We are a small firm that builds unmanned aircraft to order, mostly one or two per customer. Several customers now want an electric aeroplane for cargo and survey work that can also hover, because they have no runway.

1. Carry 3 kg, in a box 110 mm wide, 180 mm long and 130 mm high.
2. Take off and land vertically. After two minutes of hover, cruise at 25 m/s for 0.35 hours on no more than 1.9 kW.
3. Weigh 22 kg empty with batteries, so 25 kg with cargo.
4. Run on 44.4 V nominal, to suit our customers' chargers.
5. Stand assembled in a bay 4.0 m wide, 2.7 m long and 1.35 m high. With the wings off, the body must fit a van 1.2 m wide. One person takes the wings off with hand tools, and no lead is cut or unplugged by hand.
6. Stand, roll and taxi on its own wheels over mown grass. Take 450 N upward at each main wheel and 300 N at the steered wheel.
7. Let cargo and batteries be changed while it stands on its wheels.
8. Keep spray from wet grass off the cargo. It need not fly in rain.
9. One action by a person on the ground must make every drive dead, from a point at least 1 m from any propeller.
10. We expect to build 12 a year. The aim is €25,000 each in parts and labour, with little money for tooling.

We have a general workshop for machining, welding, sheet metal, woodwork, printing, painting and electronics. Suppliers nearby cast, forge, mould, laminate, extrude, spin and cut gears.

# The design

## What it has to lift and land

Positions are in mm, aft of the wing's leading edge (y), out from the middle (x) and up from the ground (z). Adding up the pieces gives about 26 kg empty with cables, not 22 kg. I therefore size everything at 29 kg loaded, or 284 N.

- Cruise: at 25 m/s the air's pressure is 383 Pa. The 1.32 m² wing needs a lift coefficient of 284 / (383 × 1.32) = 0.56.
- Pull-up: I take 3 g, which is 427 N on each half wing, centred 806 mm out.
- Ground: 450 N and 300 N at the wheels, about four times the standing load.

## Hovering without dead weight

| Choice | Taken | Why the other loses |
|---|---|---|
| Lift | Four tilting propellers | Fixed lift rotors save four tilt servos (0.68 kg) but add a cruise motor, controller and propeller (0.64 kg). They then stand idle in the airstream |
| Tail carrier | One central boom | Two booms behind the nacelles would run through the rear propellers |
| Tail | V, two panels | A fin and tailplane need three panels |
| Wing | Sintered segments on tubes | Moulded laminate is lighter, but needs moulds and lay-up hours that 12 sets a year do not repay |

Each nacelle, 630 mm out, has a propeller at both ends. The front pair tilts up and the rear pair down, so neither sweeps through the wing. Raised, a front disc's centre is 13 mm ahead of the leading edge, and 47% of the disc lies over the wing. I allow a third of its thrust for that, and a tenth at the rear: 2 × (124 × 2/3 + 66 × 0.9) = 284 N. The front motors can give 197 N and the rear ones 145 N. These are estimates still to be tested.

## Tilt and control torques

| Axis | Needs | Has |
|---|---|---|
| Front tilt | 197 N × 18 mm offset + 0.6 N m of weight = 4.1 N m | 10 N m |
| Front propeller, hover | about 3.7 N m | 4.7 N m |
| Aileron | 383 Pa × 0.034 m² × 41 mm = 0.5 N m | 2 N m |
| Tail flap | 383 Pa × 0.038 m² × 30 mm = 0.4 N m | 2 N m |
| Steering, standing | 77 N × 0.8 × 23 mm = 1.4 N m | 2 N m |

A motor cradle hung on the servo's shaft would load that shaft with the full thrust. Instead, each cradle turns on two flanged ball bearings on an 8 mm axle, and the servo works it through a parallel link with 22 mm arms. The link's lever is shortest, 11 mm, with a rear motor at the lower end of its travel. There 10 N m puts 910 N in the link, or 24 MPa at its eyes. Past the hover position, each link also stops against the axle if a servo overruns.

## A wing that comes off

A 30 mm square tube crosses the pod, and the wing spars slide over it. At the outer frame bolts, 140 mm out, the pull-up gives 427 N × 0.666 m = 284 N m. Through the 20 mm lightening holes that is 243 MPa. Aluminium 6061 yields from 240 MPa and would have nothing left, so this joiner is 7075, which yields at about 480 MPa. The outer spar sees 136 MPa at the nacelle bolts and stays in 6061.

One M5 bolt from below holds each wing. Floating plugs at the root mate as it slides home.

The boom is a 32 × 0.8 mm tube. Two tail panels at a lift coefficient of 0.8 press down with 59 N, 1.03 m behind the door frame, which gives 102 MPa even if the skin carries nothing.

## Legs for grass

Lowered for the hover, the rear propellers are still about 550 mm above the ground. Wheels of 210 mm and sprung legs suit grass. Each main wheel is 320 mm out from its hinge, and the strut acts at 212 mm. The spring reaches its bumper at 457 N on the wheel, or 690 N in the strut. The nose spring reaches its bumper at 307 N. The 10 mm main axle carries 450 N × 20 mm, which is 92 MPa at its shoulder, less than half of what 304 steel bears.

## Pieces for twelve a year

| Family | Material and process | What that asks of the shape |
|---|---|---|
| Pod and spine skins, door | ASA, 1 mm, thermoformed | Skins in left and right halves, closed on inner strips |
| Frames, decks | Plywood, 3 to 6 mm, laser cut | Slots and tabs that locate the skeleton |
| Wing and tail segments, nose cap, tail cone | PA12, sintered | Ways out for powder; hinge bores drilled afterwards |
| Spars, boom, rails | Aluminium tube, sawn and drilled | Straight runs, with crush sleeves at bolts |
| Nacelle plates, links | Aluminium 6061, laser cut | Flat parts joined by tapped posts |
| Nacelle covers, motor mounts | Aluminium 5052, laser cut, bent where needed | One bend or curve at most |
| Cradle cheeks, crown, fork, stem block | Aluminium 6061, milled | Bearing seats and tapped edges |
| Arms of the main legs | Stainless 304 tube, welded | Parallel mitres |
| Pins and sleeves that rock in eyes or plain bushes | Stainless 420, hardened and ground | Plain cylinders |

Wing segments are at most 265 mm long, over their spigots, with 0.8 mm skins. The three untapered ones serve on both sides. Motors, controllers, propellers, servos, dampers, wheels, batteries and avionics are bought, except the servo board.

## Power and leads

Two 11 Ah packs hold 2 × 44.4 × 11 = 977 Wh. Hover takes about 230 Wh and cruise 665 Wh, which leaves 8%, or about 40 seconds more of hover for the landing. Lithium packs should land with a fifth left, so packs of 14 Ah must go in, for about 1.4 kg more. The hatchway leaves no room for thicker ones, so they will be about 206 × 14/11 = 262 mm long, and the power deck must be laid out anew for them. Hover then takes 247 Wh, and 40 seconds more of it for the landing leave 1243 − 247 − 665 − 82 = 249 Wh, or 20%. That is only just a fifth, and the added weight falls on the front propellers, which lose most to the wing. What the hover draws must be measured before the packs are ordered. Each pack feeds one wing through a 200 A fuse and a contactor; the peak is 123 + 75 = 198 A. Either of two regulators can supply the servos. Motor leads stand in a loop over each tilt pivot.

A key in the end of the tail opens both contactors and stops both servo regulators, so all 13 drives go dead.

## Building and servicing

1. Bond frames, ribs, keel web and rails into a skeleton, with the joiner and stem block bolted on. Add the boom.
2. Close the skins over it, then add root fairings and tail cone.
3. Fit the legs, the tail panels and the wings with their tested nacelles.
4. Fit avionics, cargo sled, power deck, nose cap and door. Propellers go on last.

Batteries slide out forward on their deck once the nose cap is off. Cargo slides out on a sled through the rear door, which three screws hold.

## Check against the brief

Not yet in the model that follows: larger packs and shared supply, which both hold up its release, and the loose cargo straps and wheel chocks. The packs bring it to about 30.4 kg loaded, so the sums at 29 kg must be worked again.

| Need | Verdict |
|---|---|
| 1. Cargo | Room met: 125 mm between strap slots, 182 mm between stops, 163 mm under the avionics. Lift with 3 kg to be tested |
| 2. Hover, speed, time, power | Missed: only 8% of the energy, 82 Wh, is left for the landing, and 40 seconds of hover take 77 Wh of it. Hover, speed and power to be tested |
| 3. Mass | Missed: about 26 kg empty, 29 kg loaded |
| 4. Voltage | Met: 44.4 V |
| 5. Bay, van, wing removal | Met: 3.5 × 2.40 × 1.19 m; 1.05 m wide without wings; one bolt a side |
| 6. Wheel loads, grass | Springs not shown to hold: they reach the bumpers at 457 N and 307 N, only 2% above the loads, and a spring's rate can be off by more. Each must be measured, and its seat nut turned in if it falls short. The main axle holds: 92 of about 205 MPa. Frames and taxiing to be tested |
| 7. Changes on its wheels | Met: the strapped packs, 131 mm wide, pass a 138 mm hatchway, and the 130 mm high box passes under the avionics with 33 mm to spare. Without the packs, 77 − 50 × 643/759 = 35 N still rests on the nose wheel, so it does not tip |
| 8. Spray | To be tested; foam gaskets close the door |
| 9. Stop | Met: the key is about 1.2 m from the nearest propeller |
| 10. Cost | Not costed: parts and labour must be added up against €25,000 before release. Sintered segments, formed skins, laser-cut frames and shared wing segments serve it |

Part of the excess mass is the price of avoiding laminate moulds. Part lies in the sprung metal legs, which weigh an estimated 4.6 kg with their wheels. Question to the buyer: may it weigh about 27.4 kg empty with the larger packs, or will you pay for laminate moulds and lighter legs? Other weak spots, all still open:

- The static margin is an estimated 4 to 6%, so the cargo's centre must lie between y 175 and 295. Loose on the sled, the box could slip aft until its middle lay at y 500, 205 mm too far. A plywood stop at each end therefore holds its middle at y 235, and the load's own centre may lie 59 mm to either side of that. The stops are only 12 mm high, so two 25 mm straps through the sled's slots, packed with every aircraft, must hold the box down between them. The larger packs will raise the margin; the limits, and with them the places of the stops, must then be worked out afresh.
- Losing one pack in the hover stops both propellers on that side. Both packs must feed all four motors through diodes, with the controllers set to return no current when they brake. 247 Wh in two minutes is 167 A, but 185 A from a low pack at 40 V; whether one 200 A fuse bears that down to the ground must be tested. The contactors' overload trip has to be reworked to suit.
- The pod has open vents and drains and is not watertight. Wheel spray must be tried on it with a dry box aboard; any opening that wets the box needs a baffle.
- The wheels have no brakes. A pair of wooden chocks at each main wheel, packed with every aircraft, holds it until it taxis. A 3 m cord draws each pair out sideways, from about 2.5 m beyond the propellers. Stopping it with the front propellers tilted back has to be tested.

design.py (build123d, millimetres) builds the pieces and their assembly, and ends with product, the parts list, where each made piece names the folder of its shop programs. Its other words: bodies: what moves as one, the first standing still; joins: how the copies of a body hold; joints: a tree, each at 0 in the pose drawn; stops: copies that meet at the end of a range; loops: pins that close a linkage; rolls: how it runs on the floor; springs: their two ends; cables: drawn only; order: each copy with the way it comes from, and how far; show: about six seconds of the product at work; along: threaded on before the wire is fixed; carries: the load of its use; yearly: how many are made in a year; spec: the ratings, loads, sizes and flows of such a product; drives: what moves each axis; tools: tool points with their payload; balances: it walks, flies, swims or balances. Part 1 of 4:

FILE: design.py
"""Four-propeller tilt-rotor cargo and survey aircraft with a V-tail. y runs aft from the wing's leading edge; port is +x."""
import math
from bisect import bisect
from functools import cache
from itertools import accumulate

from build123d import *


# ---- Pod and boom
NOSE_Y, CAP_Y, DOOR_Y, CONE_Y, END_Y = -535, -380, 558, 1460, 1790
# y, half width, belly, widest line, top, fullness above, fullness below
POD = [(NOSE_Y, 0, 415, 415, 415, 2, 2), (-520, 40, 375, 417, 459, 2, 2), (-480, 72, 344, 422, 496, 2, 2),
       (-420, 96, 325, 432, 535, 2, 2.05), (-340, 119, 311, 450, 598, 2, 2.15), (-240, 143, 300, 470, 684, 2, 2.3),
       (-120, 170, 291, 485, 754, 2, 2.45), (0, 194, 286, 490, 793, 1.9, 2.55), (140, 209, 284, 490, 813, 1.75, 2.6),
       (280, 211, 285, 500, 817, 1.65, 2.6), (410, 200, 290, 560, 808, 1.6, 2.55), (560, 155, 318, 670, 786, 1.6, 2.5),
       (720, 110, 440, 688, 763, 1.8, 2.25), (900, 79, 585, 700, 752, 2, 2.05), (1100, 58, 654, 709, 751, 2, 2),
       (1300, 48, 670, 714, 754, 2, 2), (1460, 43, 675, 717, 760, 2.2, 2), (1580, 42, 678, 722, 769, 2.8, 2),
       (1700, 32, 688, 720, 757, 2.5, 2), (END_Y, 10, 707, 718, 729, 2, 2)]
SHOULDER_X, SHOULDER_Z, SHOULDER_FROM, SHOULDER_TO = 226, 702, 40, 300
SHOULDER_FADE = dict(ahead=86, behind=70, above=28, below=35)
SHELL = 1.0
BOND = 0.08  # glue gap under the skin and to each side of a seam
SEAM_STRIP, SPINE_KEEL_Y = (20, 0.8), 1020  # strips back the seams of the shells
DOOR_Z, DOOR_GAP, DOOR_SEAT = 620, 2, SHELL + 0.25  # rear cargo door
GASKET_T, GASKET_WIDTH, FORMER_NECK = 3, 8, 38  # the door's rim squeezes the foam by a third
DOOR_SCREWS = [(575, 560), (885, 0)]  # y and z of the side pair; y of the keel screw
SEAL_T, SEAL_SQUEEZE = 1.5, 0.3  # rubber washers under the door screws
CAP_SCREW, CAP_PEG = (42, 343), (40, 533)  # x and z

# ---- Frames and decks
PLY, THICK_PLY, DECK = 4, 6, 3
FRONT_Y, SPAR_FRAME_Y, GEAR_Y, FORMER_YS = -130, 128, 391, (900, 1445)
RAIL, RAIL_WALL, RAIL_X, RAIL_Z, RAIL_YS = 10, 0.8, 78, 407, (-402, 590)  # the height is that of the top face
SILL = 4  # rails stand this far above the frames' sills
SLED_WIDTH, SLED_SCREW_Y, CARGO_Y = 170, 578, 235
CARGO_ROOM, CARGO_STOP = 182, (110, THICK_PLY, 12)  # the stops leave the box 1 at each end
POWER_YS, POWER_SCREW_Y, POWER_Z, HATCHWAY = (-420, 104), -392, RAIL_Z + PLY, (69, 507)  # the power deck slides out through the hatchway in the nose bulkhead
BATTERY, BATTERY_Y, STRAP, STRAP_YS = (64, 206, 91), -279, (25, 1.5), (-335, -222)
BOX_X, BOX_Z, BOX_TABS = 95, (672, 738), ((674, 686), (700, 724))
KEEL_TABS = ((328, 348), (374, 394))
BOOM_D, BOOM_WALL, BOOM_Z, BOOM_END = 32, 0.8, 716, 1665
RIVET_NUT = (3, 5, 7)
# x, y, length, width and height of what stands on the power deck; a unit that is off the middle has its twin to starboard
BATTERY_SOCKET, BATTERY_PLUG, FUSE, CONTACTOR = (46, -132, 40, 20, 18), (46, -132, 26, 14, 22), (40, -82, 22, 56, 20), (40, -10, 34, 60, 20)
BRANCH_FUSES, LOGIC_REGULATOR, DECK_PLUG = (0, -132, 34, 30, 16), (0, 46, 24, 36, 12), (0, 92, 96, 24, 20)
SERVO_REGULATORS = [(0, y, 32, 54, 16) for y in (-76, -12)]
# The avionics deck stands upright on the back of the door frame: its x points up and its y to port.
AVIONICS_DECK, AVIONICS_Z, DECK_SCREWS = (92, 244), 620, [(-12, -115), (-12, 115)]
AUTOPILOT, RECEIVER, RADIO, AUTOPILOT_PORTS = (-22, -58, 44, 94, 22), (22, -84, 26, 46, 14), (22, -30, 30, 54, 13), 7
BOARD, BOARD_HOLES, STANDOFF = (0, 54, 70, 110, 1.6), (60, 100), 8
# x, y and height of the board's sockets
BOARD_PLUGS = {"supply": (10, 36, 10), "signals": (28, -18, 9), "port wing": (-27, 21, 10), "starboard wing": (-27, -4, 10), "tail": (-27, -25, 10), "steering": (-27, -39, 10)}
DAMPER, AERIAL_Y, AERIAL_WAY_X = 6, 240, 55
NOSE_WAY_Z, STEERING_WAY, FLAP_WAY = 544, (-42, 372), (20, 734)  # cable ways in the bulkhead and the formers
RANGER_X, RANGER_Z, AIR_SPEED_Z = 45, 312, 521
ARMING_D, ARMING_L = 12, 20  # the key's socket in the end of the tail

# ---- Wing; heights are above the root chord
WING_Z, HALF_SPAN, TAPER_X = 688, 1750, 900
# span station, leading edge, height, chord, thickness, camber
WING = ((TAPER_X, 0, 0, 420, 63, 17), (HALF_SPAN, 26, 5.5, 240, 31, 9.5))
ROOT_X, SEAM_X, AILERON_FROM, AILERON_MID, AILERON_TO = 285, 490, 1105, 1310, 1515
SKIN, RIB, RIB_RIM, FIT = 0.8, 1.0, 4, 0.3
HOLLOW_TO = 0.98  # share of the chord; behind it the powder would stay between the skins, so the edge is solid
SPAR_Y, SPAR_Z, REAR_SPAR_Y, REAR_SPAR_Z = 147, 16, 300, 12
JOINER, JOINER_X, JOINER_BOLT_XS = (30, 1.2), 480, (-140, -50, 50, 140)  # side and wall
INNER_SPAR, OUTER_SPAR, OUTER_SPAR_XS = (33, 1.3), (30, 1), (560, 1278)
REAR_SPAR, REAR_SPAR_END, REAR_JOINER, REAR_JOINER_X = (12, 0.9), 720, (10, 1), 345
WING_BOLT_X, WING_BOLT_Z, NUT_BLOCK = (ROOT_X + SEAM_X) / 2, -4, (16, 27.4, 8)
SPAR_HOLES, SPAR_COLLAR, REAR_FLOAT, NOSE_L = (20, 715, 1255, 30), 10, 1, 14  # lightening holes: size, from, to and pitch
FLANGE_HOLES, INNER_SPAR_HOLES, JOINER_HOLES = (18, 1060, 1240, 30), (505, 535), (15, 80, 110, 175, 205, 235, 265, 295)
POWER_WAY, SIGNAL_WAY = (180, 14, 16, 30, 16), (27, 0, 22, 12, 10)  # y, z, width, height and length of the plugs at root and nacelle
AILERON_HINGE = 0.75  # share of the chord
WIRE, WIRE_BEND, WIRE_LEG, WIRE_BORE, KNUCKLE_L, WIRE_SUNK = 2, 3, 12, 2.1, 8, 3.6  # the hinge wires run in short drilled knuckles
AILERON_HORN_X, AILERON_LEAN, HATCH_LEAN, AILERON_WAY = 75, 6.7, -3.1, (60, -6.5)
HATCH_XS, HATCH_WIDTH, HATCH_T, HATCH_SCREWS = (-58, 23), 62, 1.5, [(x, y) for x in (-52.5, 17.5) for y in (-22, 22)]
HORN_R, PUSH_L, PUSH_T, PUSH_SHOULDER = 22, 70, 2.5, 3  # every horn and link is a parallelogram
SERVO, SERVO_AXIS, SERVO_HOLES, SERVO_SEAT = (40, 20, 45), 10, (48, 10), 18  # standard servo: 40 x 20 case, holes 48 x 10

# ---- Tail; stations run out along a panel from the boom's axis
TAIL_Y, TAIL_ANGLE, TAIL_ROOT, TAIL_MID, TAIL_TIP = 1510, 42, 62, 380, 700
TAIL = ((TAIL_ROOT, 0, 0, 240, 26, 0), (TAIL_TIP, 52.5, 0, 165, 15, 0))
FLAP_HINGE, FLAP_RIB, KNUCKLE = 0.7, 8, (368, 374)
TAIL_SPAR, TAIL_SPAR_Y, TAIL_SPAR_XS, TAIL_SCREW_X, TAIL_DOWEL_Y = (12, 1), 135, (18, 460), 53, 35
TAIL_FRAME, TAIL_CROTCH = 18, 8  # thicknesses of the frame in the cone
DRAIN_D, DRAIN_Y = 5, CONE_Y + 5  # rain that runs in at the panels' roots leaves at the cone's lowest point

# ---- Nacelle; y and z as on the wing
NACELLE_X, NACELLE_WIDTH, PLATE_T, COVER_T = 630, 58, 2.5, 0.5
INSIDE = NACELLE_WIDTH / 2 - PLATE_T
PLATE = [(-9, 55.5, 13), (150, 59, 500), (507, 5, 11), (507, -21, 10), (440, -34, 30), (30, -21, 30), (-9, -6, 15)]  # corners and radii
PLATE_WINDOWS = [[(314, 26, 5), (314, -19, 5), (382, 16, 5)], [(328, -20, 4), (438, -24, 6), (438, 6, 6), (396, 14, 6)],
                 [(168, -20, 3), (305, -24, 3), (305, -11, 3), (168, -8, 3)], [(70, -17, 3), (132, -19, 3), (132, -9, 3), (70, -9, 3)],
                 [(447, -23, 5), (480, -17, 5), (480, 2, 5), (447, 2, 5)], [(8, 11, 2), (38, 11, 2), (38, 29, 3)]]
TOP_COVER_YS, BELLY_COVER_YS, TOP_POST_YS, BELLY_POST_YS = (24, 466), (40, 335), (36, 250, 450), (55, 317)
SERVO_PLATE_SLOTS = [((76, 37), (122, 37), 9), ((282, 3), (282, 22), 12), ((204, 37), (228, 37), 6.5)]
GROMMET_X, GROMMET_YS, GROMMET = -13, (62, 426), (11, 16, 18)  # bore, groove and flange
POST, POST_HOLE_X = 8, 10
SPAR_POST, SPAR_POST_SCREW_YS, HEAD_WAY = (30, 10), (-11, 11), 10  # width and height; the nacelle bolts' heads pass the inner spar's lower wall
PIVOTS, TILT_RANGES = ((5, 42), (493, -7)), (105, 100)  # front and rear
TILT_SERVOS, LUG_ANGLES = ((100, 12), (250, 14)), (35, -35)  # output axes; lugs from straight down, toward the servo
TILT_SERVO, TILT_SERVO_AXIS, TILT_SERVO_HOLES = (65, 30, 55.5), 15, (73, 17)
ESC, ESC_PLACES, ESC_PITCH = (84, 35, 19), ((82, 17.5), (246, 9.5)), 66
CHEEK_T, CHEEK_X, KNUCKLE_R, CHEEK_WINDOW = 6, INSIDE - 5, 13, [(-48, 2, 5), (-48, -34, 5), (-20, -28, 5), (-20, -11, 3), (-14, -7.5, 4.5), (-14, 2, 4.5)]
TILT_LINK_T, TILT_LINK_WIDTHS, TILT_EYE, TILT_SHOULDER, NUT_STRIP = 5, (9, 12), 7, 6, (7.5, 6)
TILT_OVERRUNS, TILT_STOP_L = (2, 1), 10  # degrees from the end of each range to its stop, and the length of the front stop's face
TILT_TAIL = 3  # the rear link ends this far past its stop, clear of the motor mount's hood
MOUNT_Y, MOUNT_T, MOUNT_WIDTH, MOUNT_ZS, HOOD_Y, MOUNT_SCREW_ZS = -63, 3, 51, (-43, 10), -16, (-33, -3)  # from the pivot
PHASE_D, PHASE_PITCH, TIE_Y, TIE_X = 5, 5.2, -44, 8.4  # the motor leads are tied down on the hood
MOTOR_DROP, MOTOR_D, MOTOR_PCD, PROP_PCD = 18, 72, 32, 20  # four M4 at the base, four M3 at the propeller seat
MOTOR_LS = (48, 40)  # the front motors carry two thirds of the hover
HUB_T, CLAMP_D, CLAMP_T = 10, 30, 3
# radius, leading edge, chord, thickness, pitch angle
BLADE = [(12, 13, 28, 9, 0), (34, 12, 27, 8.5, 8), (60, 16, 42, 7, 23), (95, 21, 58, 6, 26), (150, 19, 50, 4.6, 18),
         (220, 15, 37, 3.4, 12.5), (275, 11, 25, 2.4, 10), (294, 8, 19, 1.9, 9.5), (300, 3, 9, 1.2, 9)]
BLADE_ANGLES = (31, 126, 125, 35)  # port front, port rear, starboard front, starboard rear

# ---- Wheels and main gear
TYRE_R, TYRE_W, RIM_R, HUB_W, TRACK, AXLE_D = 105, 46, 60, 40, 840, 10
BEAM, BEAM_WALL, HINGE_X, HINGE_Z, HARDPOINT_X, HARDPOINT_Z, HARDPOINT_H = 16, 1.2, 100, 273, 35, 295, 42  # under the belly
HARDPOINT_HOLES, CROSS_BOLT_X, STRUT_POST, FRAME_SLEEVE = (24, 35), 176, (BEAM, 100, 6), 16
LUG, ARM_TUBE, PLAY, WASHER_T = (13, 22, 20), (16, 0.8), 0.3, 1.6
BLOCK, BLOCK_WALL, BLOCK_R, BLOCK_L, BLOCK_X, ARM_END_YS = 25, 1.5, 2.5, 56, 378.5, (-14, 9)
BRACE, BRACE_X, EAR_T = (14, 186, 1), 215, 2.5
STRUT_D, STRUT_WALL, STRUT_TOP, STRUT_FOOT = 18, 1, (215, 570), (BLOCK_X, 135)
AXLE_Y = GEAR_Y - BEAM - WASHER_T - PLAY - STRUT_D / 2
STRUT_L = math.dist(STRUT_TOP, STRUT_FOOT)
# Coil-over oil dampers, measured from the eye on the rod's end. The springs reach the bumpers at 457 N on a main wheel and 307 N on the nose wheel.
MAIN_UNIT = dict(shank=STRUT_D, seat=24, spigot=28, core=22, rim=32, length=88, rod=8, stroke=30, shoulder=118, stud=15.9, end=152,
                 wire=4, coil_d=32, coils=6.5, free=97)
NOSE_UNIT = dict(shank=16, seat=30, spigot=42, core=16, rim=28, length=92, rod=6, stroke=11, shoulder=130, stud=14, end=188,
                 wire=4.5, coil_d=27, coils=6, free=98.5)
SPRING_WIRE = "oil-tempered chrome-silicon wire, EN 10270-2 FDSiCr, 1850 MPa"
BUMPER, GLAND, PISTON, SEAT_NUT = 4, 8, 6, 4
STRUT_BOLT, STRUT_SOCKET = 142, (23, 36)  # the sleeve that joins damper and strut

# ---- Nose gear; y from the steering axis
STEM_Y, STEER = -405, -5
ROCKER_PIVOT, SPRING_TOP, SPRING_FOOT, NOSE_AXLE = (-165, 203), (-115, 318), (-120, 140), (10, TYRE_R)
CROWN, CROWN_Z, CROWN_SCREW_Y = (42, 60, 20), 290, 19
FORK_T, ROCKER_T, ROCKER_X, ROD_D = 12, 5, 34, 8
ROCKER_PLAY = 1  # under each pivot washer, as fork and rocker plates keep their rolled thickness
FORK = [(30, 278, 4), (30, 302, 4), (-35, 302, 30), (-120, 334, 14), (-184, 250, 40), (-177, 195, 40), (-164, 152, 5), (-150, 152, 5),
        (-152, 200, 40), (-156, 245, 20), (-105, 298, 15), (-40, 278, 30)]
FORK_WINDOWS = [[(-42, 292, 8), (-99, 312, 10)], [(-126, 302, 10.5), (-136, 290, 10)], [(-153, 269, 9), (-164, 255, 8.5)], [(-168, 233, 7), (-167, 221, 7)],
                [(-163, 185, 6), (-158, 162, 3.5)], [(-5, 290, 7), (5, 290, 7)]]  # between two circles each
STEM_BLOCK, STEM_BLOCK_ZS, STEM_BLOCK_X, STEM_WEB, STEM_LIP, SHELF_SCREW = (44, 47, 12), (344, 380), 16.5, 5, 27, (17, -17)
STEM_D, STEM_COLLAR, STEM_SPIGOT, STEM_FLATS, STEM_HOLLOW, TILLER_Z, TILLER_T, SHELF_T = 15, 20, 16, 12, (8, 56), 398, 4, 3

CHEEK_SEAT, HUB_SEAT, STEM_SEAT = 18.99, 25.99, 31.98  # press seats of the F698, 6000 and 6002 bearings
PITCH = {3: 0.5, 4: 0.7, 5: 0.8, 6: 1, 16: 1, 22: 1}
X, Y, Z = Vector(1, 0, 0), Vector(0, 1, 0), Vector(0, 0, 1)
UP, DOWN = (Align.CENTER, Align.CENTER, Align.MIN), (Align.CENTER, Align.CENTER, Align.MAX)
CUT = Mode.SUBTRACT


# ================================================================ Features
def at(origin, z=Z, x=None):
    return Location(Plane(origin, x_dir=x, z_dir=z))


def grid(dx, dy, x=0, y=0):
    return [(x + a * dx / 2, y + b * dy / 2) for a in (-1, 1) for b in (-1, 1)]


def circle_of(d, count=4, start=45):
    return [(d / 2 * math.cos(a), d / 2 * math.sin(a)) for a in (math.radians(start + 360 * k / count) for k in range(count))]


def steps(a, b, step):
    count = max(round((b - a) / step), 1)
    return [a + (b - a) * k / count for k in range(count + 1)]


def rod(a, b, d):
    a, b = Vector(a), Vector(b)
    return Solid.make_cylinder(d / 2, (b - a).length, Plane(a, z_dir=b - a))


def brick(xs, ys, zs):
    return Solid.make_box(xs[1] - xs[0], ys[1] - ys[0], zs[1] - zs[0], Plane((xs[0], ys[0], zs[0])))


def bore(places, d, depth):
    """Holes that go down from each place."""
    with Locations(*places):
        Cylinder(d / 2, depth, align=DOWN, mode=CUT)


def tap(places, d, depth):
    """Blind threads, drilled three pitches deeper."""
    bore(places, d, depth)
    bore(places, d - PITCH[d], depth + 3 * PITCH[d])


def holes(points, d):
    """Round holes in the open sketch."""
    with Locations(*points):
        Circle(d / 2, mode=CUT)


def slot(a, b, width, mode=CUT):
    with Locations(((a[0] + b[0]) / 2, (a[1] + b[1]) / 2)):
        SlotCenterToCenter(math.dist(a, b), width, rotation=math.degrees(math.atan2(b[1] - a[1], b[0] - a[0])), mode=mode)


def rounded(corners):
    """A face through corners (x, y, radius)."""
    face = Face(Wire.make_polygon([c[:2] for c in corners]))
    for x, y, radius in corners:
        if radius:
            face = face.fillet_2d(radius, [face.vertices().sort_by_distance((x, y, 0))[0]])
    return face if face.normal_at().Z > 0 else -face


def wrapped(circles):
    """The face inside a belt drawn anticlockwise round circles (x, y, radius)."""
    runs = []
    for (x0, y0, r0), (x1, y1, r1) in zip(circles, circles[1:] + circles[:1]):
        turn = math.atan2(y1 - y0, x1 - x0) - math.acos((r0 - r1) / math.hypot(x1 - x0, y1 - y0))
        out = Vector(math.cos(turn), math.sin(turn))
        runs.append((Vector(x0, y0) + out * r0, Vector(x1, y1) + out * r1))
    return Face(Wire([edge for (a, b), (c, _) in zip(runs, runs[1:] + runs[:1]) for edge in (Edge.make_line(a, b), Edge.make_tangent_arc(b, b - a, c))]))


def turned(profile):
    """Revolves a profile of (radius, z) about Z."""
    revolve(Plane.XZ * Face(Wire.make_polygon(profile)), Axis.Z)


def own(shape, place=Location(), port=True):
    """A shape as a piece in its own coordinates; the starboard one is its mirror image."""
    with BuildPart() as piece:
        add(place * shape)
        if not port:
            mirror(about=Plane.YZ, mode=Mode.REPLACE)
    return piece.part


def across(place, flip="y"):
    """The place on the other side of the aircraft, for a piece that is symmetric along its own axis flip."""
    plane = Plane(place)
    origin, x, z = (Vector(-v.X, v.Y, v.Z) for v in (plane.origin, plane.x_dir, plane.z_dir))
    return at(origin, -z if flip == "z" else z, -x if flip == "x" else x)


def both(*places, flip="y"):
    return [*places, *(across(place, flip) for place in places)]


# ================================================================ Standard parts
def make_cap_screw(d, length):  # ISO 4762
    head = {3: 5.5, 4: 7, 5: 8.5, 6: 10}[d]
    with BuildPart() as screw:
        turned([(0, -length), (0.4 * d, -length), (d / 2, 0.12 * d - length), (d / 2, 0), (head / 2, 0), (head / 2, 0.9 * d), (0.45 * head, d), (0, d)])
        with BuildSketch(Plane.XY.offset(d)):
            RegularPolygon(0.4 * d, 6, major_radius=False)
        extrude(amount=-0.55 * d, mode=CUT)
    return screw.part


def make_button_screw(d, length):  # ISO 7380
    with BuildPart() as screw:
        turned([(0, -length), (0.4 * d, -length), (d / 2, 0.12 * d - length), (d / 2, 0), (0.95 * d, 0), (0.95 * d, 0.08 * d), (0.86 * d, 0.22 * d), (0.4 * d, 0.55 * d), (0, 0.55 * d)])
        with BuildSketch(Plane.XY.offset(0.55 * d)):
            RegularPolygon(0.31 * d, 6, major_radius=False)
        extrude(amount=-0.35 * d, mode=CUT)
    return screw.part


def make_flat_screw(d, length):  # ISO 10642
    with BuildPart() as screw:
        turned([(0, -length), (0.4 * d, -length), (d / 2, 0.1 * d - length), (d / 2, -0.62 * d), (1.12 * d, 0), (0, 0)])
        with BuildSketch():
            RegularPolygon(d / 3, 6, major_radius=False)
        extrude(amount=-0.44 * d, mode=CUT)
    return screw.part


def make_tapping_screw():  # 2.9 x 9.5
    with BuildPart() as screw:
        turned([(0, -9.5), (0.3, -9.5), (1.45, -7.2), (1.45, 0), (2.75, 0), (2.75, 1.4), (1.8, 2.4), (0, 2.4)])
    return screw.part


def make_shoulder_screw(shoulder, length, d, thread, head, high, slotted=False):  # ISO 7379, or slotted DIN 923; the shoulder's end is at z = 0
    with BuildPart() as screw:
        turned([(0, -thread), (0.4 * d, -thread), (d / 2, 0.4 - thread), (d / 2, 0), (shoulder / 2 - 0.02, 0), (shoulder / 2 - 0.02, length),
                (head / 2, length), (head / 2, length + high - 0.4), (head / 2 - 0.4, length + high), (0, length + high)])
        with BuildSketch(Plane.XY.offset(length + high)):
            if slotted:
                Rectangle(head + 1, d / 4)
            else:
                RegularPolygon(0.33 * d, 6, major_radius=False)
        extrude(amount=-high / 2, mode=CUT)
    return screw.part


def make_lock_nut(d):  # ISO 7040
    flats, hexagon, high = {5: (8, 4.7, 6.2), 6: (10, 5.2, 7)}[d]
    with BuildPart() as nut:
        with BuildSketch():
            RegularPolygon(flats / 2, 6, major_radius=False)
        extrude(amount=hexagon)
        Cylinder(0.45 * flats, high, align=UP)
        Hole(d / 2)
    return nut.part


def make_ring(inner, outer, length, edge=0):
    """Washers, bushes, spacers, bearing rings and round tubes, standing on z = 0."""
    with BuildPart() as ring:
        Cylinder(outer / 2, length, align=UP)
        if edge:
            chamfer(ring.edges().filter_by(GeomType.CIRCLE), edge)
        if inner:
            Hole(inner / 2)
    return ring.part


def make_flanged_ring(inner, outer, length, flange, thick):
    with BuildPart() as ring:
        turned([(inner / 2, 0), (flange / 2, 0), (flange / 2, thick), (outer / 2, thick), (outer / 2, length - 0.3), (outer / 2 - 0.3, length), (inner / 2, length)])
    return ring.part


def make_insert(d, length):
    with BuildPart() as insert:
        Cylinder((d + 1) / 2, length, align=DOWN)
        Hole(d / 2)
    return insert.part


def make_box_tube(size, xs, drilled=(), radius=0):
    """Square tube along X; drilled: (x, direction, diameter) of holes right through."""
    side, wall = size
    with BuildPart() as tube:
        with BuildSketch(Plane.YZ.offset(xs[0])):
            add(rounded([(*corner, radius) for corner in circle_of(side * math.sqrt(2))]))
            add(rounded([(*corner, max(radius - wall, 0)) for corner in circle_of((side - 2 * wall) * math.sqrt(2))]), mode=CUT)
        extrude(amount=xs[1] - xs[0])
        for x, way, d in drilled:
            bore([at(X * x + way * side, way)], d, 2 * side)
    return tube.part


def make_round_tube(size, length, drilled=()):
    """Round tube along Z; drilled: (z, diameter) of cross holes along Y."""
    d, wall = size
    with BuildPart() as tube:
        Cylinder(d / 2, length, align=UP)
        Hole(d / 2 - wall)
        for z, hole in drilled:
            bore([at((0, d, z), Y)], hole, 2 * d)
    return tube.part


def make_cross_rod(d, length):
    """A ground rod along Z, centred, tapped M5 at both ends."""
    with BuildPart() as cross_rod:
        Cylinder(d / 2 - 0.01, length)
        chamfer(cross_rod.edges().filter_by(GeomType.CIRCLE), 0.4)
        tap([at(way * length / 2, way) for way in (Z, -Z)], 5, 12)
    return cross_rod.part


# ================================================================ Pod
@cache
def pod_row(y):
    """The sizes of POD at y, on a smooth curve that rounds off the nose."""
    knots, u = [math.sqrt(row[0] - NOSE_Y) for row in POD], math.sqrt(y - NOSE_Y)
    k = min(bisect(knots, u), len(POD) - 1) - 1
    h = knots[k + 1] - knots[k]
    t, sizes = (u - knots[k]) / h, []
    for column in list(zip(*POD))[1:]:
        p, q = ((column[b] - column[a]) / (knots[b] - knots[a]) for a, b in ((max(i - 1, 0), min(i + 1, len(POD) - 1)) for i in (k, k + 1)))
        sizes.append((1 + 2 * t) * (1 - t) ** 2 * column[k] + t * (1 - t) ** 2 * h * p + t * t * (3 - 2 * t) * column[k + 1] + t * t * (t - 1) * h * q)
    return sizes


def pod_point(y, turn):
    """x and z on the port skin, from the top (turn = pi / 2) to the keel: an oval, drawn out into the wing shoulder."""
    half, belly, widest, top, above, below = pod_row(y)
    high, n = (top - widest, above) if turn > 0 else (widest - belly, below)
    c, s = abs(math.cos(turn)), math.sin(turn)
    r = (c ** n + abs(s) ** n) ** (-1 / n)
    x, z = half * r * c, widest + high * r * s
    ahead, behind = (12 * math.log1p(math.exp(past / 12)) for past in (SHOULDER_FROM - y, y - SHOULDER_TO))
    rise = z - SHOULDER_Z + ahead / 4
    away = math.hypot(ahead / SHOULDER_FADE["ahead"], behind / SHOULDER_FADE["behind"], rise / SHOULDER_FADE["above" if rise > 0 else "below"], 0.6) - 0.6
    flank = 1 - (1 - min(1, 2.2 * r * c)) ** 2
    return x + (SHOULDER_X - x) * math.exp(-away - 0.12 * away ** 2) * flank, z


def pod_normal(y, turn):
    """The skin's outward normal, scaled to a length of one across the pod."""
    if abs(turn) > math.pi / 2 - 1e-6:
        out = (0, math.copysign(1, turn))
    else:
        (x0, z0), (x1, z1) = pod_point(y, turn + 0.002), pod_point(y, turn - 0.002)
        out = ((z0 - z1) / math.hypot(x1 - x0, z1 - z0), (x1 - x0) / math.hypot(x1 - x0, z1 - z0))
    (x0, z0), (x1, z1) = pod_point(y, turn), pod_point(y + 0.1, turn)
    return Vector(out[0], -((x1 - x0) * out[0] + (z1 - z0) * out[1]) / 0.1, out[1])


def on_skin(y, z=None, x=None):
    """The place on the port skin at that height, or on the belly at that x; Z points out."""
    low, high = -math.pi / 2, math.pi / 2 if x is None else 0
    for _ in range(40):
        turn = (low + high) / 2
        p = pod_point(y, turn)
        low, high = (turn, high) if (p[1] < z if x is None else p[0] < x) else (low, turn)
    return at((p[0], y, p[1]), pod_normal(y, turn))


@cache
def pod_curve(y, inset=0, count=48):
    """The port half of the section at y, inset from the skin."""
    turns = [math.pi * (0.5 - k / 400) for k in range(401)]
    fine = [pod_point(y, turn) for turn in turns]
    run = [0, *accumulate(math.dist(a, b) for a, b in zip(fine, fine[1:]))]
    points = []
    for k in range(count + 1):
        s = run[-1] * k / count
        i = min(bisect(run, s), 400) - 1
        turn = turns[i] - math.pi / 400 * (s - run[i]) / (run[i + 1] - run[i])
        (x, z), out = pod_point(y, turn), pod_normal(y, turn)
        points.append(Vector(x - out.X * out.length * inset if 0 < k < count else 0, y, z - out.Z * out.length * inset))
    step = (points[1] - points[0]).length
    return Edge.make_spline(points, [X * step, -X * step], parameters=list(range(count + 1)), scale=False)


def pod_body(ys, inset=0, whole=False, count=48):
    """The solid inside the skin over the stations ys: its port half, or both."""
    curves = [pod_curve(y, inset, count) for y in ys]
    return Solid.make_loft([Wire([c, c.mirror(Plane.YZ) if whole else Edge.make_line(c @ 1, c @ 0)]) for c in curves])


def pod_skin(ys, outer=0, inner=SHELL):
    """The port half of the skin over the stations ys; it is lofted long and trimmed, so that its ends run out fair."""
    step = ys[1] - ys[0]
    pairs = [(pod_curve(y, outer), pod_curve(y, inner)) for y in (ys[0] - 1.5 * step + k * step for k in range(len(ys) + 4))]
    skin = Solid.make_loft([Wire([a, Edge.make_line(a @ 1, b @ 1), b, Edge.make_line(b @ 0, a @ 0)]) for a, b in pairs])
    return skin.split(Plane(Y * ys[0], z_dir=Y)).split(Plane(Y * ys[-1], z_dir=-Y))


SHELL_YS, SPINE_YS = steps(CAP_Y, DOOR_Y, 14), steps(DOOR_Y + 2 * BOND, CONE_Y, 20)
DOOR_YS = steps(DOOR_Y + DOOR_GAP, 1040, 20)
BEAM_YS = (SPAR_FRAME_Y - BEAM / 2, GEAR_Y - BEAM / 2)
STRIP_IN = SHELL + BOND + SEAM_STRIP[1]
# The run of each seam strip, and 1 under the roof or -1 on the keel
SEAMS = {"nose roof": (CAP_Y + THICK_PLY, FRONT_Y - PLY, 1), "pod roof": (FRONT_Y - PLY, DOOR_Y - PLY, 1), "pod keel": (CAP_Y + 2 * THICK_PLY, DOOR_Y - PLY, -1),
         "spine roof": (DOOR_Y + PLY, FORMER_YS[1], 1), "spine keel": (SPINE_KEEL_Y, FORMER_YS[1], -1)}
RANGER_Y = FRONT_Y - 10
DOOR_PLACES = [*both(on_skin(*DOOR_SCREWS[0])), on_skin(DOOR_SCREWS[1][0], x=0)]


def shell_holes(port):
    """Mouth, outward direction and diameter of each hole in the port shell, or in the starboard one as its mirror image"""
    flank = [(SPAR_Y, WING_Z + SPAR_Z, 44), (REAR_SPAR_Y, WING_Z + REAR_SPAR_Z, 12), (BEAM_YS[1], STRUT_TOP[1], 24),
             *((y, WING_Z + z, 16) for y, z, *_ in (POWER_WAY, SIGNAL_WAY))]
    belly = [*((HARDPOINT_X, y, 14) for y in BEAM_YS), *([(RANGER_X, RANGER_Y, 22)] if port else [])]
    return [*((on_skin(y, z).position + X * 12, X, d) for y, z, d in flank), *((on_skin(y, x=x).position - Z * 12, -Z, d) for x, y, d in belly)]


def make_pod_shell(port):
    with BuildPart() as shell:
        add(cached_shell())
        split(bisect_by=Plane.YZ.offset(BOND))
        add([rod(mouth, mouth - way * 60, d) for mouth, way, d in shell_holes(port)], mode=CUT)
    return own(shell.part, port=port)


@cache
def cached_shell():
    return pod_skin(SHELL_YS)


@cache
def make_spine_shell(port=True):
    if not port:
        return own(make_spine_shell(), port=False)
    with BuildPart() as spine:
        add(pod_skin(SPINE_YS))
        split(bisect_by=Plane.YZ.offset(BOND))
        split(bisect_by=Plane.XY.offset(DOOR_Z))
    return spine.part


@cache
def seam_edges(pod):
    """The port halves of the keel strip and the roof strip, as long as their shell."""
    lining = pod_skin(SHELL_YS if pod else SPINE_YS, SHELL + BOND, STRIP_IN)
    return ShapeList(lining.split(Plane.YZ.offset(SEAM_STRIP[0] / 2), Keep.BOTTOM)).sort_by(Axis.Z)


def make_seam_strip(seam):
    """Bonded into the port shell first, it is the ledge on which the starboard shell closes"""
    start, end, side = SEAMS[seam]
    with BuildPart() as strip:
        add(seam_edges(start < DOOR_Y)[side > 0])
        split(bisect_by=Plane(Y * (start + 1), z_dir=Y))
        split(bisect_by=Plane(Y * (end - 1), z_dir=-Y))
        mirror(about=Plane.YZ)
    return strip.part


def make_cargo_door():
    with BuildPart() as door:
        add(pod_skin(DOOR_YS))
        split(bisect_by=Plane.XY.offset(DOOR_Z - DOOR_GAP), keep=Keep.BOTTOM)
        mirror(about=Plane.YZ)
        bore([place * Pos(0, 0, 3) for place in DOOR_PLACES], 4.5, 8)
    return door.part


def make_door_lug(k):
    """A block on a frame, with a boss for the insert of door screw k"""
    seat = DOOR_PLACES[k] * Pos(0, 0, -DOOR_SEAT)
    centre = (seat * Pos(0, 0, -9)).position
    face = FORMER_YS[0] if k == 2 else DOOR_Y
    foot = Vector(centre.X, face, centre.Z) + (Z * 12 if k == 2 else X * (-6 if k == 0 else 6))
    with BuildPart() as lug:
        with Locations(seat):
            Cylinder(5, 18, align=DOWN)
        add(brick((foot.X - 9, foot.X + 9), sorted((face, centre.Y + (-8 if k == 2 else 3))), (foot.Z - 10, foot.Z + 10)))
        bore([seat], 5, 14)
    return lug.part


def make_nose_cap():
    ys = [NOSE_Y + u * u for u in steps(0.6, math.sqrt(CAP_Y - 0.2 - NOSE_Y), 0.85)]
    screws, pegs = ([(s * x, z) for s in (-1, 1)] for x, z in (CAP_SCREW, CAP_PEG))
    tip = POD[0][2]
    with BuildPart() as room:
        add(pod_body([NOSE_Y + u * u for u in steps(2.2, math.sqrt(CAP_Y + 2 - NOSE_Y), 0.85)], SHELL, True, 16))
        add([rod((x, NOSE_Y, z), (x, CAP_Y + 5, z), 12) for x, z in screws], mode=CUT)
        add([brick((x - 5, x + 5), (CAP_Y - 8, CAP_Y + 5), (z - 5, z + 40)) for x, z in pegs], mode=CUT)
        add(rod((0, NOSE_Y, tip), (0, NOSE_Y + 16, tip), 5), mode=CUT)
    with BuildPart() as cap:
        add(pod_body(ys, 0, True, 16))
        add(room.part, mode=CUT)
        add([rod((x, CAP_Y - 1, z), (x, CAP_Y + THICK_PLY, z), 5.8) for x, z in pegs])
        add([rod((x, NOSE_Y, z), (x, CAP_Y - 4.2, z), 8.5) for x, z in screws], mode=CUT)
        add([rod((x, NOSE_Y, z), (x, CAP_Y, z), 4.5) for x, z in screws], mode=CUT)
        add(rod((0, NOSE_Y - 1, tip), (0, NOSE_Y + 20, tip), 2), mode=CUT)  # flush air-speed port
        with BuildSketch(Plane.XY.offset(CROWN_Z)):
            slot((0, STEM_Y), (0, CAP_Y + 10), STEM_COLLAR + 3, Mode.ADD)
        extrude(amount=45, mode=CUT)
    return cap.part


# ================================================================ Frames and decks
def frame_outline(y, thick, count=64, inset=SHELL + BOND):
    """A chain of arcs that lies inside the skin at both faces of a frame; its x and y are the aircraft's x and z.

    The frames are bonded with thickened epoxy, which fills the wedge between a square edge and the sloping skin and is drawn to a fillet.
    """
    curves = [pod_curve(face, inset) for face in (y, y + thick)]
    points = []
    for k in range(count + 1):
        out = (curves[0] % (k / count)).cross(Y)
        p = min((curve @ (k / count) for curve in curves), key=out.dot)
        points.append((p.X if 0 < k < count else 0, p.Z))
    points += [(-x, z) for x, z in points[-2::-1]]
    return -Face(Wire([Edge.make_three_point_arc(*points[k:k + 3]) for k in range(0, 2 * count, 2)]))


def strip_heights(y):
    """The heights that clear the edges of the keel strip and of the roof strip at y."""
    return sorted(end.Z for end in pod_curve(y, STRIP_IN + BOND).split(Plane.YZ.offset(SEAM_STRIP[0] / 2), Keep.TOP).vertices())


def seam_flats(y, keel=True):
    """Room for the seam strips that run past a frame."""
    low, high = zip(strip_heights(y), strip_heights(y + PLY))
    split(bisect_by=Plane.XZ.offset(-min(high)))
    if keel:
        split(bisect_by=Plane.XZ.offset(-max(low)), keep=Keep.BOTTOM)


def rail_notches():
    with Locations(*mirrored((RAIL_X, RAIL_Z - RAIL / 2))):
        Rectangle(RAIL + 0.2, RAIL + 0.2, mode=CUT)


def frame_window(half, *corners, radius=6):
    """The window above the rails, which lie in notches of its sill; corners: x, z and radius up its port side."""
    side = [(half, RAIL_Z - SILL, radius), *corners]
    add(rounded(side + [(-x, z, radius) for x, z, radius in side[::-1]]), mode=CUT)
    rail_notches()


def side_windows(*corners):
    add([rounded([(s * x, z, radius) for x, z, radius in corners]) for s in (-1, 1)], mode=CUT)


def sled_hooks():
    """They guide the sled or the power deck and hold it down."""
    x, z = SLED_WIDTH / 2 + 0.6, RAIL_Z + PLY + 0.6
    hook = [(x, RAIL_Z - RAIL, 0), (x + 10, RAIL_Z - RAIL, 0), (x + 10, z + 7, 4), (x - 5, z + 7, 2), (x - 5, z, 1), (x, z, 0)]
    add([rounded([(s * u, v, radius) for u, v, radius in hook]) for s in (-1, 1)])


def mirrored(*points):
    return [(s * x, z) for x, z in points for s in (-1, 1)]


def tab_slots(x, *tabs):
    """For the tabs of the webs that stand x to each side of the middle."""
    for low, high in tabs:
        with Locations(*{(s * x, (low + high) / 2) for s in (-1, 1)}):
            Rectangle(PLY + 0.2, high - low + 0.2, mode=CUT)


HARDPOINT_SCREWS = mirrored(*((HARDPOINT_X, HARDPOINT_Z + z) for z in HARDPOINT_HOLES))
STEM_BLOCK_SCREWS = mirrored(*((STEM_BLOCK_X, z + STEM_BLOCK[2] / 2) for z in STEM_BLOCK_ZS))
NOSE_WINDOWS = mirrored((68, 374))


def make_nose_bulkhead():
    """Carries the nose leg. The nose cap closes its hatchway, and its ledges hold the power deck down."""
    edge, ledge = SLED_WIDTH / 2 + 0.6, POWER_Z + 0.6
    with BuildPart() as frame:
        with BuildSketch():
            add(frame_outline(CAP_Y, THICK_PLY, 32))
            frame_window(edge, (edge, ledge, 0), (HATCHWAY[0], ledge, 1), (*HATCHWAY, 6), radius=0)
            tab_slots(0, *KEEL_TABS)
            holes(STEM_BLOCK_SCREWS, 5.5)
            holes(mirrored(CAP_SCREW), 5.5)
            holes(mirrored(CAP_PEG), 6.2)
            holes([(0, NOSE_WAY_Z), STEERING_WAY], 10)
            holes(NOSE_WINDOWS, 26)
            side_windows((80, 426, 5), (93, 426, 5), (90, 478, 4), (80, 478, 4))
        extrude(amount=THICK_PLY)
    return frame.part


def make_nose_doubler():
    """Backs the bulkhead under the hatchway, where the stem block bends it."""
    with BuildPart() as doubler:
        with BuildSketch():
            add(frame_outline(CAP_Y + THICK_PLY, THICK_PLY, 32))
            split(bisect_by=Plane.XZ.offset(SILL - RAIL_Z))
            rail_notches()
            tab_slots(0, *KEEL_TABS)
            holes(STEM_BLOCK_SCREWS, 5.5)
            holes(mirrored(CAP_SCREW), 15)
            holes([STEERING_WAY], 10)
            holes(NOSE_WINDOWS, 26)
        extrude(amount=THICK_PLY)
    return doubler.part


def make_keel_web():
    """Takes the nose leg's bending from the bulkhead to the front frame. Its x and y are the aircraft's y and z."""
    front, top = CAP_Y + 2 * THICK_PLY, RAIL_Z - SILL
    keel = [(y, strip_heights(y)[0]) for y in steps(front, FRONT_Y, 40)]
    with BuildPart() as web:
        with BuildSketch():
            with BuildLine():
                for k in range(0, len(keel) - 1, 2):
                    ThreePointArc(*keel[k:k + 3])
                Polyline(keel[-1], (FRONT_Y, top), (front, top), keel[0])
            make_face()
            for low, high in KEEL_TABS:
                with Locations((front, (low + high) / 2)):
                    Rectangle(4 * THICK_PLY, high - low)
                with Locations((FRONT_Y, (low + high) / 2)):
                    Rectangle(2 * PLY, high - low)
            add([rounded([(-345, 387, 6), (-345, 330, 6), (-270, 387, 6)]), rounded([(-322, 326, 6), (-165, 311, 6), (-243, 386, 6)]),
                 rounded([(-220, 387, 6), (-146, 316, 6), (-146, 387, 6)])], mode=CUT)
        extrude(amount=PLY / 2, both=True)
    return web.part


def make_front_frame():
    with BuildPart() as frame:
        with BuildSketch():
            add(frame_outline(FRONT_Y, PLY))
            seam_flats(FRONT_Y)
            frame_window(136, (150, 480, 200), (143, 600, 200), (130, 664, 60), (30, 732, 50))
            sled_hooks()
            side_windows((14, 383, 8), (14, 311, 8), (85, 326, 40), (130, 383, 6))
            tab_slots(0, *KEEL_TABS)
        extrude(amount=PLY)
    return frame.part


def make_spar_frame():
    with BuildPart() as frame:
        with BuildSketch():
            add(frame_outline(SPAR_FRAME_Y, PLY, 128))
            seam_flats(SPAR_FRAME_Y)
            frame_window(180, (186, 510, 200), (158, 664, 30), (112, 664, 6), (78, 664, 6), (66, 680, 6))
            sled_hooks()
            with Locations((0, POWER_Z)):
                RectangleRounded(DECK_PLUG[2] + 8, 2 * DECK_PLUG[4] + 8, 6)  # carries the deck socket
            holes([(x, POWER_Z + DECK_PLUG[4] / 2) for x, _ in unit_screws(DECK_PLUG)], 3.4)
            side_windows((56, 383, 10), (56, 306, 10), (130, 322, 50), (182, 383, 8))
            slot((-24, 372), (24, 372), 36)
            slot((-18, WING_Z + SPAR_Z), (18, WING_Z + SPAR_Z), 20)
            side_windows((72, 698, 8), (118, 698, 8), (118, 716, 8), (72, 716, 8))
            add(rounded([(-140, 728, 6), (140, 728, 6), (0, 803, 40)]), mode=CUT)
            holes([(x, WING_Z + SPAR_Z) for x in JOINER_BOLT_XS], 5.5)
            holes(HARDPOINT_SCREWS, 4.5)
            tab_slots(BOX_X, BOX_TABS[0])
        extrude(amount=PLY)
    return frame.part


def make_gear_frame():
    with BuildPart() as frame:
        with BuildSketch():
            add(frame_outline(GEAR_Y, PLY))
            seam_flats(GEAR_Y)
            frame_window(162, (174, 470, 200), (160, 600, 200), (146, 680, 20))
            sled_hooks()
            side_windows((56, 383, 8), (56, 311, 8), (118, 329, 40), (164, 383, 8))
            slot((-24, 368), (24, 368), 36)
            add(rounded([(-84, 750, 5), (84, 750, 5), (0, 797, 30)]), mode=CUT)
            side_windows((40, 698, 10), (80, 698, 10), (80, 734, 10), (40, 734, 10))
            side_windows((110, 698, 6), (168, 698, 6), (110, 736, 6))
            holes([(0, BOOM_Z)], BOOM_D + 0.2)
            holes(mirrored((CROSS_BOLT_X, STRUT_TOP[1])), FRAME_SLEEVE + 0.2)
            holes(HARDPOINT_SCREWS, 4.5)
            tab_slots(BOX_X, BOX_TABS[1])
        extrude(amount=PLY)
    return frame.part


def make_door_frame():
    with BuildPart() as frame:
        with BuildSketch():
            add(frame_outline(DOOR_Y - PLY, PLY))
            frame_window(104, (128, 500, 200), (130, 535, 8), (112, 545, 8), (112, 596, 4), (104, 600, 3), (104, 618, 4), (132, 626, 8), (132, 682, 12))
            holes([(0, BOOM_Z)], BOOM_D + 0.2)
            holes([(y, AVIONICS_Z + x) for x, y in DECK_SCREWS], 4.5)
            add(rounded([(-98, 383, 6), (-48, 337, 40), (48, 337, 40), (98, 383, 6)]), mode=CUT)
            side_windows((36, 698, 8), (138, 698, 6), (36, 766, 8))
        extrude(amount=PLY)
    return frame.part


def make_spine_frame():
    """An arch on the back of the door frame, on which the spine shells begin."""
    with BuildPart() as frame:
        with BuildSketch():
            add(frame_outline(DOOR_Y, PLY))
            split(bisect_by=Plane.XZ.offset(-DOOR_Z), keep=Keep.BOTTOM)
            add(rounded([(-132, DOOR_Z - 5, 0), (132, DOOR_Z - 5, 0), (132, 700, 40), (45, 762, 40), (-45, 762, 40), (-132, 700, 40)]), mode=CUT)
        extrude(amount=PLY)
    return frame.part


def make_boom_former(k):
    with BuildPart() as former:
        with BuildSketch():
            add(frame_outline(FORMER_YS[k], PLY, 24))
            holes([(0, BOOM_Z)], BOOM_D + 0.2)
            holes(mirrored(FLAP_WAY), 7)
            if k == 0:  # its foot reaches through the door sill
                seam_flats(FORMER_YS[0], keel=False)
                add(rounded([(-60, 690, 10), (-40, 638, 16), (40, 638, 16), (60, 690, 10)]), mode=CUT)
                holes(mirrored((46, 716)), 26)
                with Locations(*mirrored((FORMER_NECK + 20, DOOR_Z + DECK + BOND))):
                    Rectangle(40, 60, align=(Align.CENTER, Align.MAX), mode=CUT)
        extrude(amount=PLY)
    return former.part


def plan_outline(z, inset, count=40):
    """The pod's section at the height z, from the door frame aft, as a chain of arcs."""
    cut = pod_body(steps(DOOR_Y, 1040, 20), inset).split(Plane.XY.offset(z)).faces().filter_by(Plane.XY)[0]
    rim = cut.edges().sort_by(SortBy.LENGTH)[-1]
    shares = [1 - (1 - k / count) ** 2 for k in range(count + 1)]
    points = [(p.X, p.Y) for p in sorted((rim @ (t if (rim @ 0).X > 1 else 1 - t) for t in shares), key=Y.dot)]
    points += [(-x, y) for x, y in points[-2::-1]]
    return Face(Wire([*(Edge.make_three_point_arc(*points[k:k + 3]) for k in range(0, 2 * count, 2)), Edge.make_line(points[-1], points[0])]))


def make_door_rim(z, inset, start, thick):
    """A horseshoe over the door's upper edge: the sill in the spine, or the gasket under it."""
    with BuildPart() as rim:
        with BuildSketch():
            add(plan_outline(z, inset))
            add(plan_outline(DOOR_Z, GASKET_WIDTH + SHELL), mode=CUT)
            split(bisect_by=Plane.XZ.offset(-start), keep=Keep.BOTTOM)
        extrude(amount=thick)
    return rim.part


def make_door_sill():
    return make_door_rim(DOOR_Z, SHELL + BOND, DOOR_Y + PLY, DECK)


def make_sill_gasket():
    return make_door_rim(DOOR_Z - DOOR_GAP, 0, DOOR_Y + 0.1, GASKET_T)


def make_frame_gasket():
    """The gaskets shut the door against the wheels' spray. The pod is not watertight: its clearance holes stay open as vents and drains."""
    with BuildPart() as gasket:
        with BuildSketch():
            add(frame_outline(DOOR_Y + DOOR_GAP, 0, inset=0))
            add(frame_outline(DOOR_Y + DOOR_GAP, 0, inset=GASKET_WIDTH), mode=CUT)
            split(bisect_by=Plane.XZ.offset(GASKET_T - DOOR_Z))
        extrude(amount=GASKET_T)
    return gasket.part


def make_wing_box_rib():
    """Its x and y are the aircraft's y and z."""
    front, (low, high) = SPAR_FRAME_Y + PLY, BOX_Z
    with BuildPart() as rib:
        with BuildSketch():
            add(rounded([(front, low, 0), (GEAR_Y, low, 0), (GEAR_Y, high, 0), (front, high, 0)]))
            for y, tab in zip((front, GEAR_Y), BOX_TABS):
                with Locations((y, sum(tab) / 2)):
                    Rectangle(2 * PLY, tab[1] - tab[0])
            with Locations((SPAR_Y, WING_Z + SPAR_Z)):
                Rectangle(JOINER[0] + 0.2, JOINER[0] + 0.2, mode=CUT)
            holes([(REAR_SPAR_Y, WING_Z + REAR_SPAR_Z)], REAR_JOINER[0] + 0.2)
            slot((196, (low + high) / 2), (262, (low + high) / 2), 46)
            slot((338, (low + high) / 2), (356, (low + high) / 2), 46)
        extrude(amount=PLY / 2, both=True)
    return rib.part


def make_aerial_shelf():
    with BuildPart() as shelf:
        with BuildSketch():
            RectangleRounded(2 * BOX_X + PLY, 62, 5)
            holes([(0, 0), *mirrored((AERIAL_WAY_X, 0))], 40)
        extrude(amount=DECK)
    return shelf.part


def unit_screws(unit):
    """The two M3 in the underside of a unit."""
    x, y, length, width, _ = unit
    return [(x + s * (length / 2 - 8), y) if length > width else (x, y + s * (width / 2 - 8)) for s in (-1, 1)]


def twins(unit):
    return [unit, (-unit[0], *unit[1:])]


POWER_UNITS = (*twins(BATTERY_SOCKET), *twins(FUSE), *twins(CONTACTOR), DECK_PLUG)
BOARD_SCREWS = grid(*BOARD_HOLES, *BOARD[:2])


def make_avionics_deck():
    with BuildPart() as deck:
        with BuildSketch():
            RectangleRounded(*AVIONICS_DECK, 6)
            holes(DECK_SCREWS + BOARD_SCREWS, 3.4)
            with Locations(BOARD[:2]):
                RectangleRounded(56, 80, 14, mode=CUT)
            slot((AUTOPILOT[0], AUTOPILOT[1] - 14), (AUTOPILOT[0], AUTOPILOT[1] + 14), 26)
        extrude(amount=DECK)
    return deck.part


def strap_slots(*ys):
    with Locations(*mirrored(*((BATTERY[0] + STRAP[1] / 2, y) for y in ys))):
        RectangleRounded(4, STRAP[0] + 3, 1, mode=CUT)

def make_power_deck():
    """Carries the batteries and all that switches and fuses them. It is drawn out forward by its hand hole, so the aircraft stays on its wheels."""
    front, rear = POWER_YS
    with BuildPart() as deck:
        with BuildSketch():
            with Locations((0, (front + rear) / 2)):
                RectangleRounded(SLED_WIDTH, rear - front, 14)
            slot((-30, front + 23), (30, front + 23), 22)
            strap_slots(*STRAP_YS)
            with Locations((0, BATTERY_Y - 45), (0, BATTERY_Y + 42)):
                RectangleRounded(92, 74, 20, mode=CUT)
            with Locations((0, -172)):
                RectangleRounded(100, 38, 14, mode=CUT)
            side_windows((20, 26, 8), (66, 26, 8), (66, 74, 8), (20, 74, 8))
            holes(mirrored((RAIL_X, POWER_SCREW_Y)) + [p for unit in POWER_UNITS for p in unit_screws(unit)], 3.4)
        extrude(amount=PLY)
    return deck.part


def make_sled():
    """Carries the cargo under the wing, and slides out through the door; its prongs go under the spar frame's hooks."""
    half, back = SLED_WIDTH / 2, SPAR_FRAME_Y + PLY + 5
    side = [(half - 24, back, 3), (half - 24, SPAR_FRAME_Y - 4, 3), (half, SPAR_FRAME_Y - 4, 4), (half, RAIL_YS[1], 8)]
    with BuildPart() as sled:
        with BuildSketch():
            add(rounded(side + [(-x, y, radius) for x, y, radius in side[::-1]]))
            strap_slots(CARGO_Y - 60, CARGO_Y + 60)
            with Locations((0, CARGO_Y - 45), (0, CARGO_Y + 45)):
                RectangleRounded(104, 72, 20, mode=CUT)
            with Locations((0, 390), (0, 510)):
                RectangleRounded(84, 104, 20, mode=CUT)
            holes(mirrored((RAIL_X, SLED_SCREW_Y)), 3.4)
        extrude(amount=PLY)
    return sled.part


def make_cargo_stop():
    """Stands across the sled at one end of the cargo box, so that the load cannot shift the balance."""
    with BuildPart() as stop:
        Box(*CARGO_STOP, align=UP)
    return stop.part


def make_rail():
    return make_box_tube((RAIL, RAIL_WALL), RAIL_YS, [(y, Z, RIVET_NUT[1]) for y in (POWER_SCREW_Y, SLED_SCREW_Y)])


def make_boom_collar():
    """Lengthens the boom's glue joint in a frame."""
    return make_ring(BOOM_D + 0.2, BOOM_D + 22, THICK_PLY)


def make_boom_tube():
    return make_round_tube((BOOM_D, BOOM_WALL), BOOM_END - GEAR_Y)


# ================================================================ Supply and avionics
def make_unit(unit, screwed=False, sockets=0):
    """A bought unit in its case, which covers its terminals; signal sockets lie along its top."""
    _, _, length, width, high = unit
    with BuildPart() as case:
        Box(length, width, high, align=UP)
        fillet(case.edges().filter_by(Axis.Z), 3)
        chamfer(case.faces().sort_by(Axis.Z)[-1].edges(), 1)
        if screwed:
            bore([at(p, -Z) for p in unit_screws((0, 0, *unit[2:]))], 3, 7)
        if sockets:
            with Locations((0, 0, high)), GridLocations(1, (width - 10) / sockets, 1, sockets):
                Box(length / 2, 5, 3, align=DOWN, mode=CUT)
    return case.part


def tongue(face, width, high, male):
    """The keyed tongue on a plug's face, or the mouth for it in a socket's; both have a lead-in."""
    with BuildPart() as key:
        with BuildSketch():
            Trapezoid(width - 4 - 0.4 * male, high - 4 - 0.4 * male, 80)
        extrude(amount=6 if male else -6.5)
        if male:
            chamfer(key.faces().sort_by(Axis.Z)[-1].edges(), 1.5)
        else:
            with BuildSketch():
                Trapezoid(width - 2.4, high - 2.4, 80)
            extrude(amount=-0.8, taper=45)
    return face * key.part


def make_battery_socket():
    with BuildPart() as socket:
        add(make_unit(BATTERY_SOCKET, screwed=True))
        add(tongue(Pos(0, 0, BATTERY_SOCKET[4]), *BATTERY_PLUG[2:4], False), mode=CUT)
    return socket.part


def make_battery_plug():
    with BuildPart() as plug:
        add(make_unit(BATTERY_PLUG))
        add(tongue(Rot(0, 180, 0), *BATTERY_PLUG[2:4], True))
    return plug.part


def make_deck_plug():
    _, _, length, width, high = DECK_PLUG
    with BuildPart() as plug:
        add(make_unit(DECK_PLUG, screwed=True))
        add(tongue(at((0, width / 2, high / 2), Y, -X), length - 8, high - 2, True))
    return plug.part


def make_deck_socket():
    """Its underside stands on the spar frame."""
    _, _, length, width, high = DECK_PLUG
    with BuildPart() as socket:
        add(make_unit((0, 0, length, high, width), screwed=True))
        add(tongue(Pos(0, 0, width), length - 8, high - 2, False), mode=CUT)
    return socket.part


def make_arming_socket():
    """z = 0 is the end of the tail."""
    with BuildPart() as socket:
        turned([(0, -ARMING_L), (ARMING_D / 2 - 0.5, -ARMING_L), (ARMING_D / 2, 0.5 - ARMING_L), (ARMING_D / 2, 0), (8, 0), (8, 1), (7.5, 1.5), (4, 1.5), (4, -12), (0, -12)])
    return socket.part


def make_arming_plug():
    with BuildPart() as plug:
        turned([(0, -11), (3.5, -11), (4, -10.5), (4, 1.5), (7, 1.5), (7, 4), (0, 4)])
        with BuildSketch(Plane.XZ):
            with Locations((0, 10)):
                RectangleRounded(18, 16, 4)
        extrude(amount=1.5, both=True)
    return plug.part


def make_servo_board():
    with BuildPart() as board:
        with BuildSketch():
            RectangleRounded(*BOARD[2:4], 3)
            holes(grid(*BOARD_HOLES), 3.2)
        extrude(amount=BOARD[4])
    return board.part


def make_standoff():
    with BuildPart() as standoff:
        with BuildSketch():
            RegularPolygon(2.75, 6, major_radius=False)
            Circle(1.5, mode=CUT)
        extrude(amount=STANDOFF)
    return standoff.part


def make_battery():
    with BuildPart() as pack:
        Box(*BATTERY, align=UP)
        fillet(pack.edges(), 4)
    return pack.part


def make_satellite_receiver():
    with BuildPart() as puck:
        Cylinder(30, 16, align=UP)
        fillet(puck.edges().sort_by(Axis.Z)[-1], 6)
    return puck.part


def make_height_sensor():
    with BuildPart() as sensor:
        Box(35, 20, 18, align=UP)
        with GridLocations(9, 1, 2, 1):
            Cylinder(4, 4, align=DOWN)
    return sensor.part


# ================================================================ Wing and tail
def station(surface, x):
    """Leading edge, height, chord, thickness and camber of WING or TAIL at x."""
    root, tip = surface
    share = max(x - root[0], 0) / (tip[0] - root[0])
    return [a + (b - a) * share for a, b in zip(root[1:], tip[1:])]


def foil_point(sizes, t, side, inset=0):
    """y and z at the share t of the chord, on the upper (1) or lower (-1) side, or on the mean line (0), of a four-digit section."""
    edge, height, chord, thick, camber = sizes
    half = 5 * thick * (0.2969 * math.sqrt(t) - 0.126 * t - 0.3516 * t ** 2 + 0.2843 * t ** 3 - 0.1036 * t ** 4) + 0.5 * t
    y, z = edge + t * chord, height + camber * (1 - ((t - 0.4) / (0.4 if t < 0.4 else 0.6)) ** 2) + side * half
    if not inset or t == 0:
        return y + inset, z
    y1, z1 = foil_point(sizes, t + 1e-4, side)
    step = math.hypot(y1 - y, z1 - z)
    return y + side * inset * (z1 - z) / step, z - side * inset * (y1 - y) / step


def foil(sizes, x, inset=0, end=1.0):
    """The section at x, from its nose to the share end of the chord."""
    roots = [k / 10 for k in range(10, -11, -1) if k == 0 or end * k * k / 100 * sizes[2] > inset]
    points = [Vector(x, *foil_point(sizes, end * u * u, math.copysign(1, u), inset)) for u in roots]
    return Wire([Edge.make_spline(points, parameters=[1 - u for u in roots]), Edge.make_line(points[-1], points[0])])


def panel(surface, xs, inset=0, end=1.0):
    return Solid.make_loft([foil(station(surface, x), x, inset, end) for x in xs], ruled=True)


def hinge(surface, share, x):
    """The point of a hinge line at x, and the radius of the control surface's nose there."""
    (y, top), (_, bottom) = (foil_point(station(surface, x), share, side) for side in (1, -1))
    return Vector(x, y, (top + bottom) / 2), (top - bottom) / 2


def cove(surface, share, xs):
    """What a control surface takes out of its panel."""
    sections = []
    for x in xs:
        centre, r = hinge(surface, share, x)
        lip, r = r / 2, r + 1
        rise = math.sqrt(r * r - lip * lip)
        corners = [centre + Vector(0, y, z) for y, z in ((-lip, rise), (-lip, 40), (150, 40), (150, -40), (-lip, -40), (-lip, -rise))]
        sections.append(Wire([*Wire.make_polygon(corners, close=False).edges(), Edge.make_three_point_arc(corners[-1], centre - Y * r, corners[0])]))
    return Solid.make_loft(sections, ruled=True)


def control_surface(surface, share, xs, inset=0):
    sections, end = [], (0.975 if surface == WING else 0.95) if inset else 1
    for x in xs:
        centre, r = hinge(surface, share, x)
        upper, lower = ([Vector(x, y, z - side * inset) for y, z in (foil_point(station(surface, x), t, side) for t in steps(share, end, 0.05))] for side in (1, -1))
        sections.append(Wire([Edge.make_spline(upper), Edge.make_line(upper[-1], lower[-1]), Edge.make_spline(lower[::-1]),
                              Edge.make_three_point_arc(lower[0], centre - Y * (r - inset), upper[0])]))
    return Solid.make_loft(sections, ruled=True)


def bays(a, b, count=2):
    """The spans between the ribs of a segment."""
    return [(p + RIB, q - (RIB if q > b - 1 else 0)) for p, q in zip(steps(a, b, (b - a) / count), steps(a, b, (b - a) / count)[1:])]


def hollow(surface, xs, end, kept, rim=RIB_RIM, closed=False, window_end=None):
    """The room in a segment: bays under the skin and windows through the ribs, less the webs, sleeves and bosses that are kept."""
    a, b = xs
    with BuildPart() as room:
        add([panel(surface, span, SKIN, end) for span in bays(a, b)])
        add(panel(surface, (a - 1, b - 5 if closed else b + 1), rim, window_end or end - 0.12))
        for solid in kept:
            add(solid, mode=CUT)
    return room.part
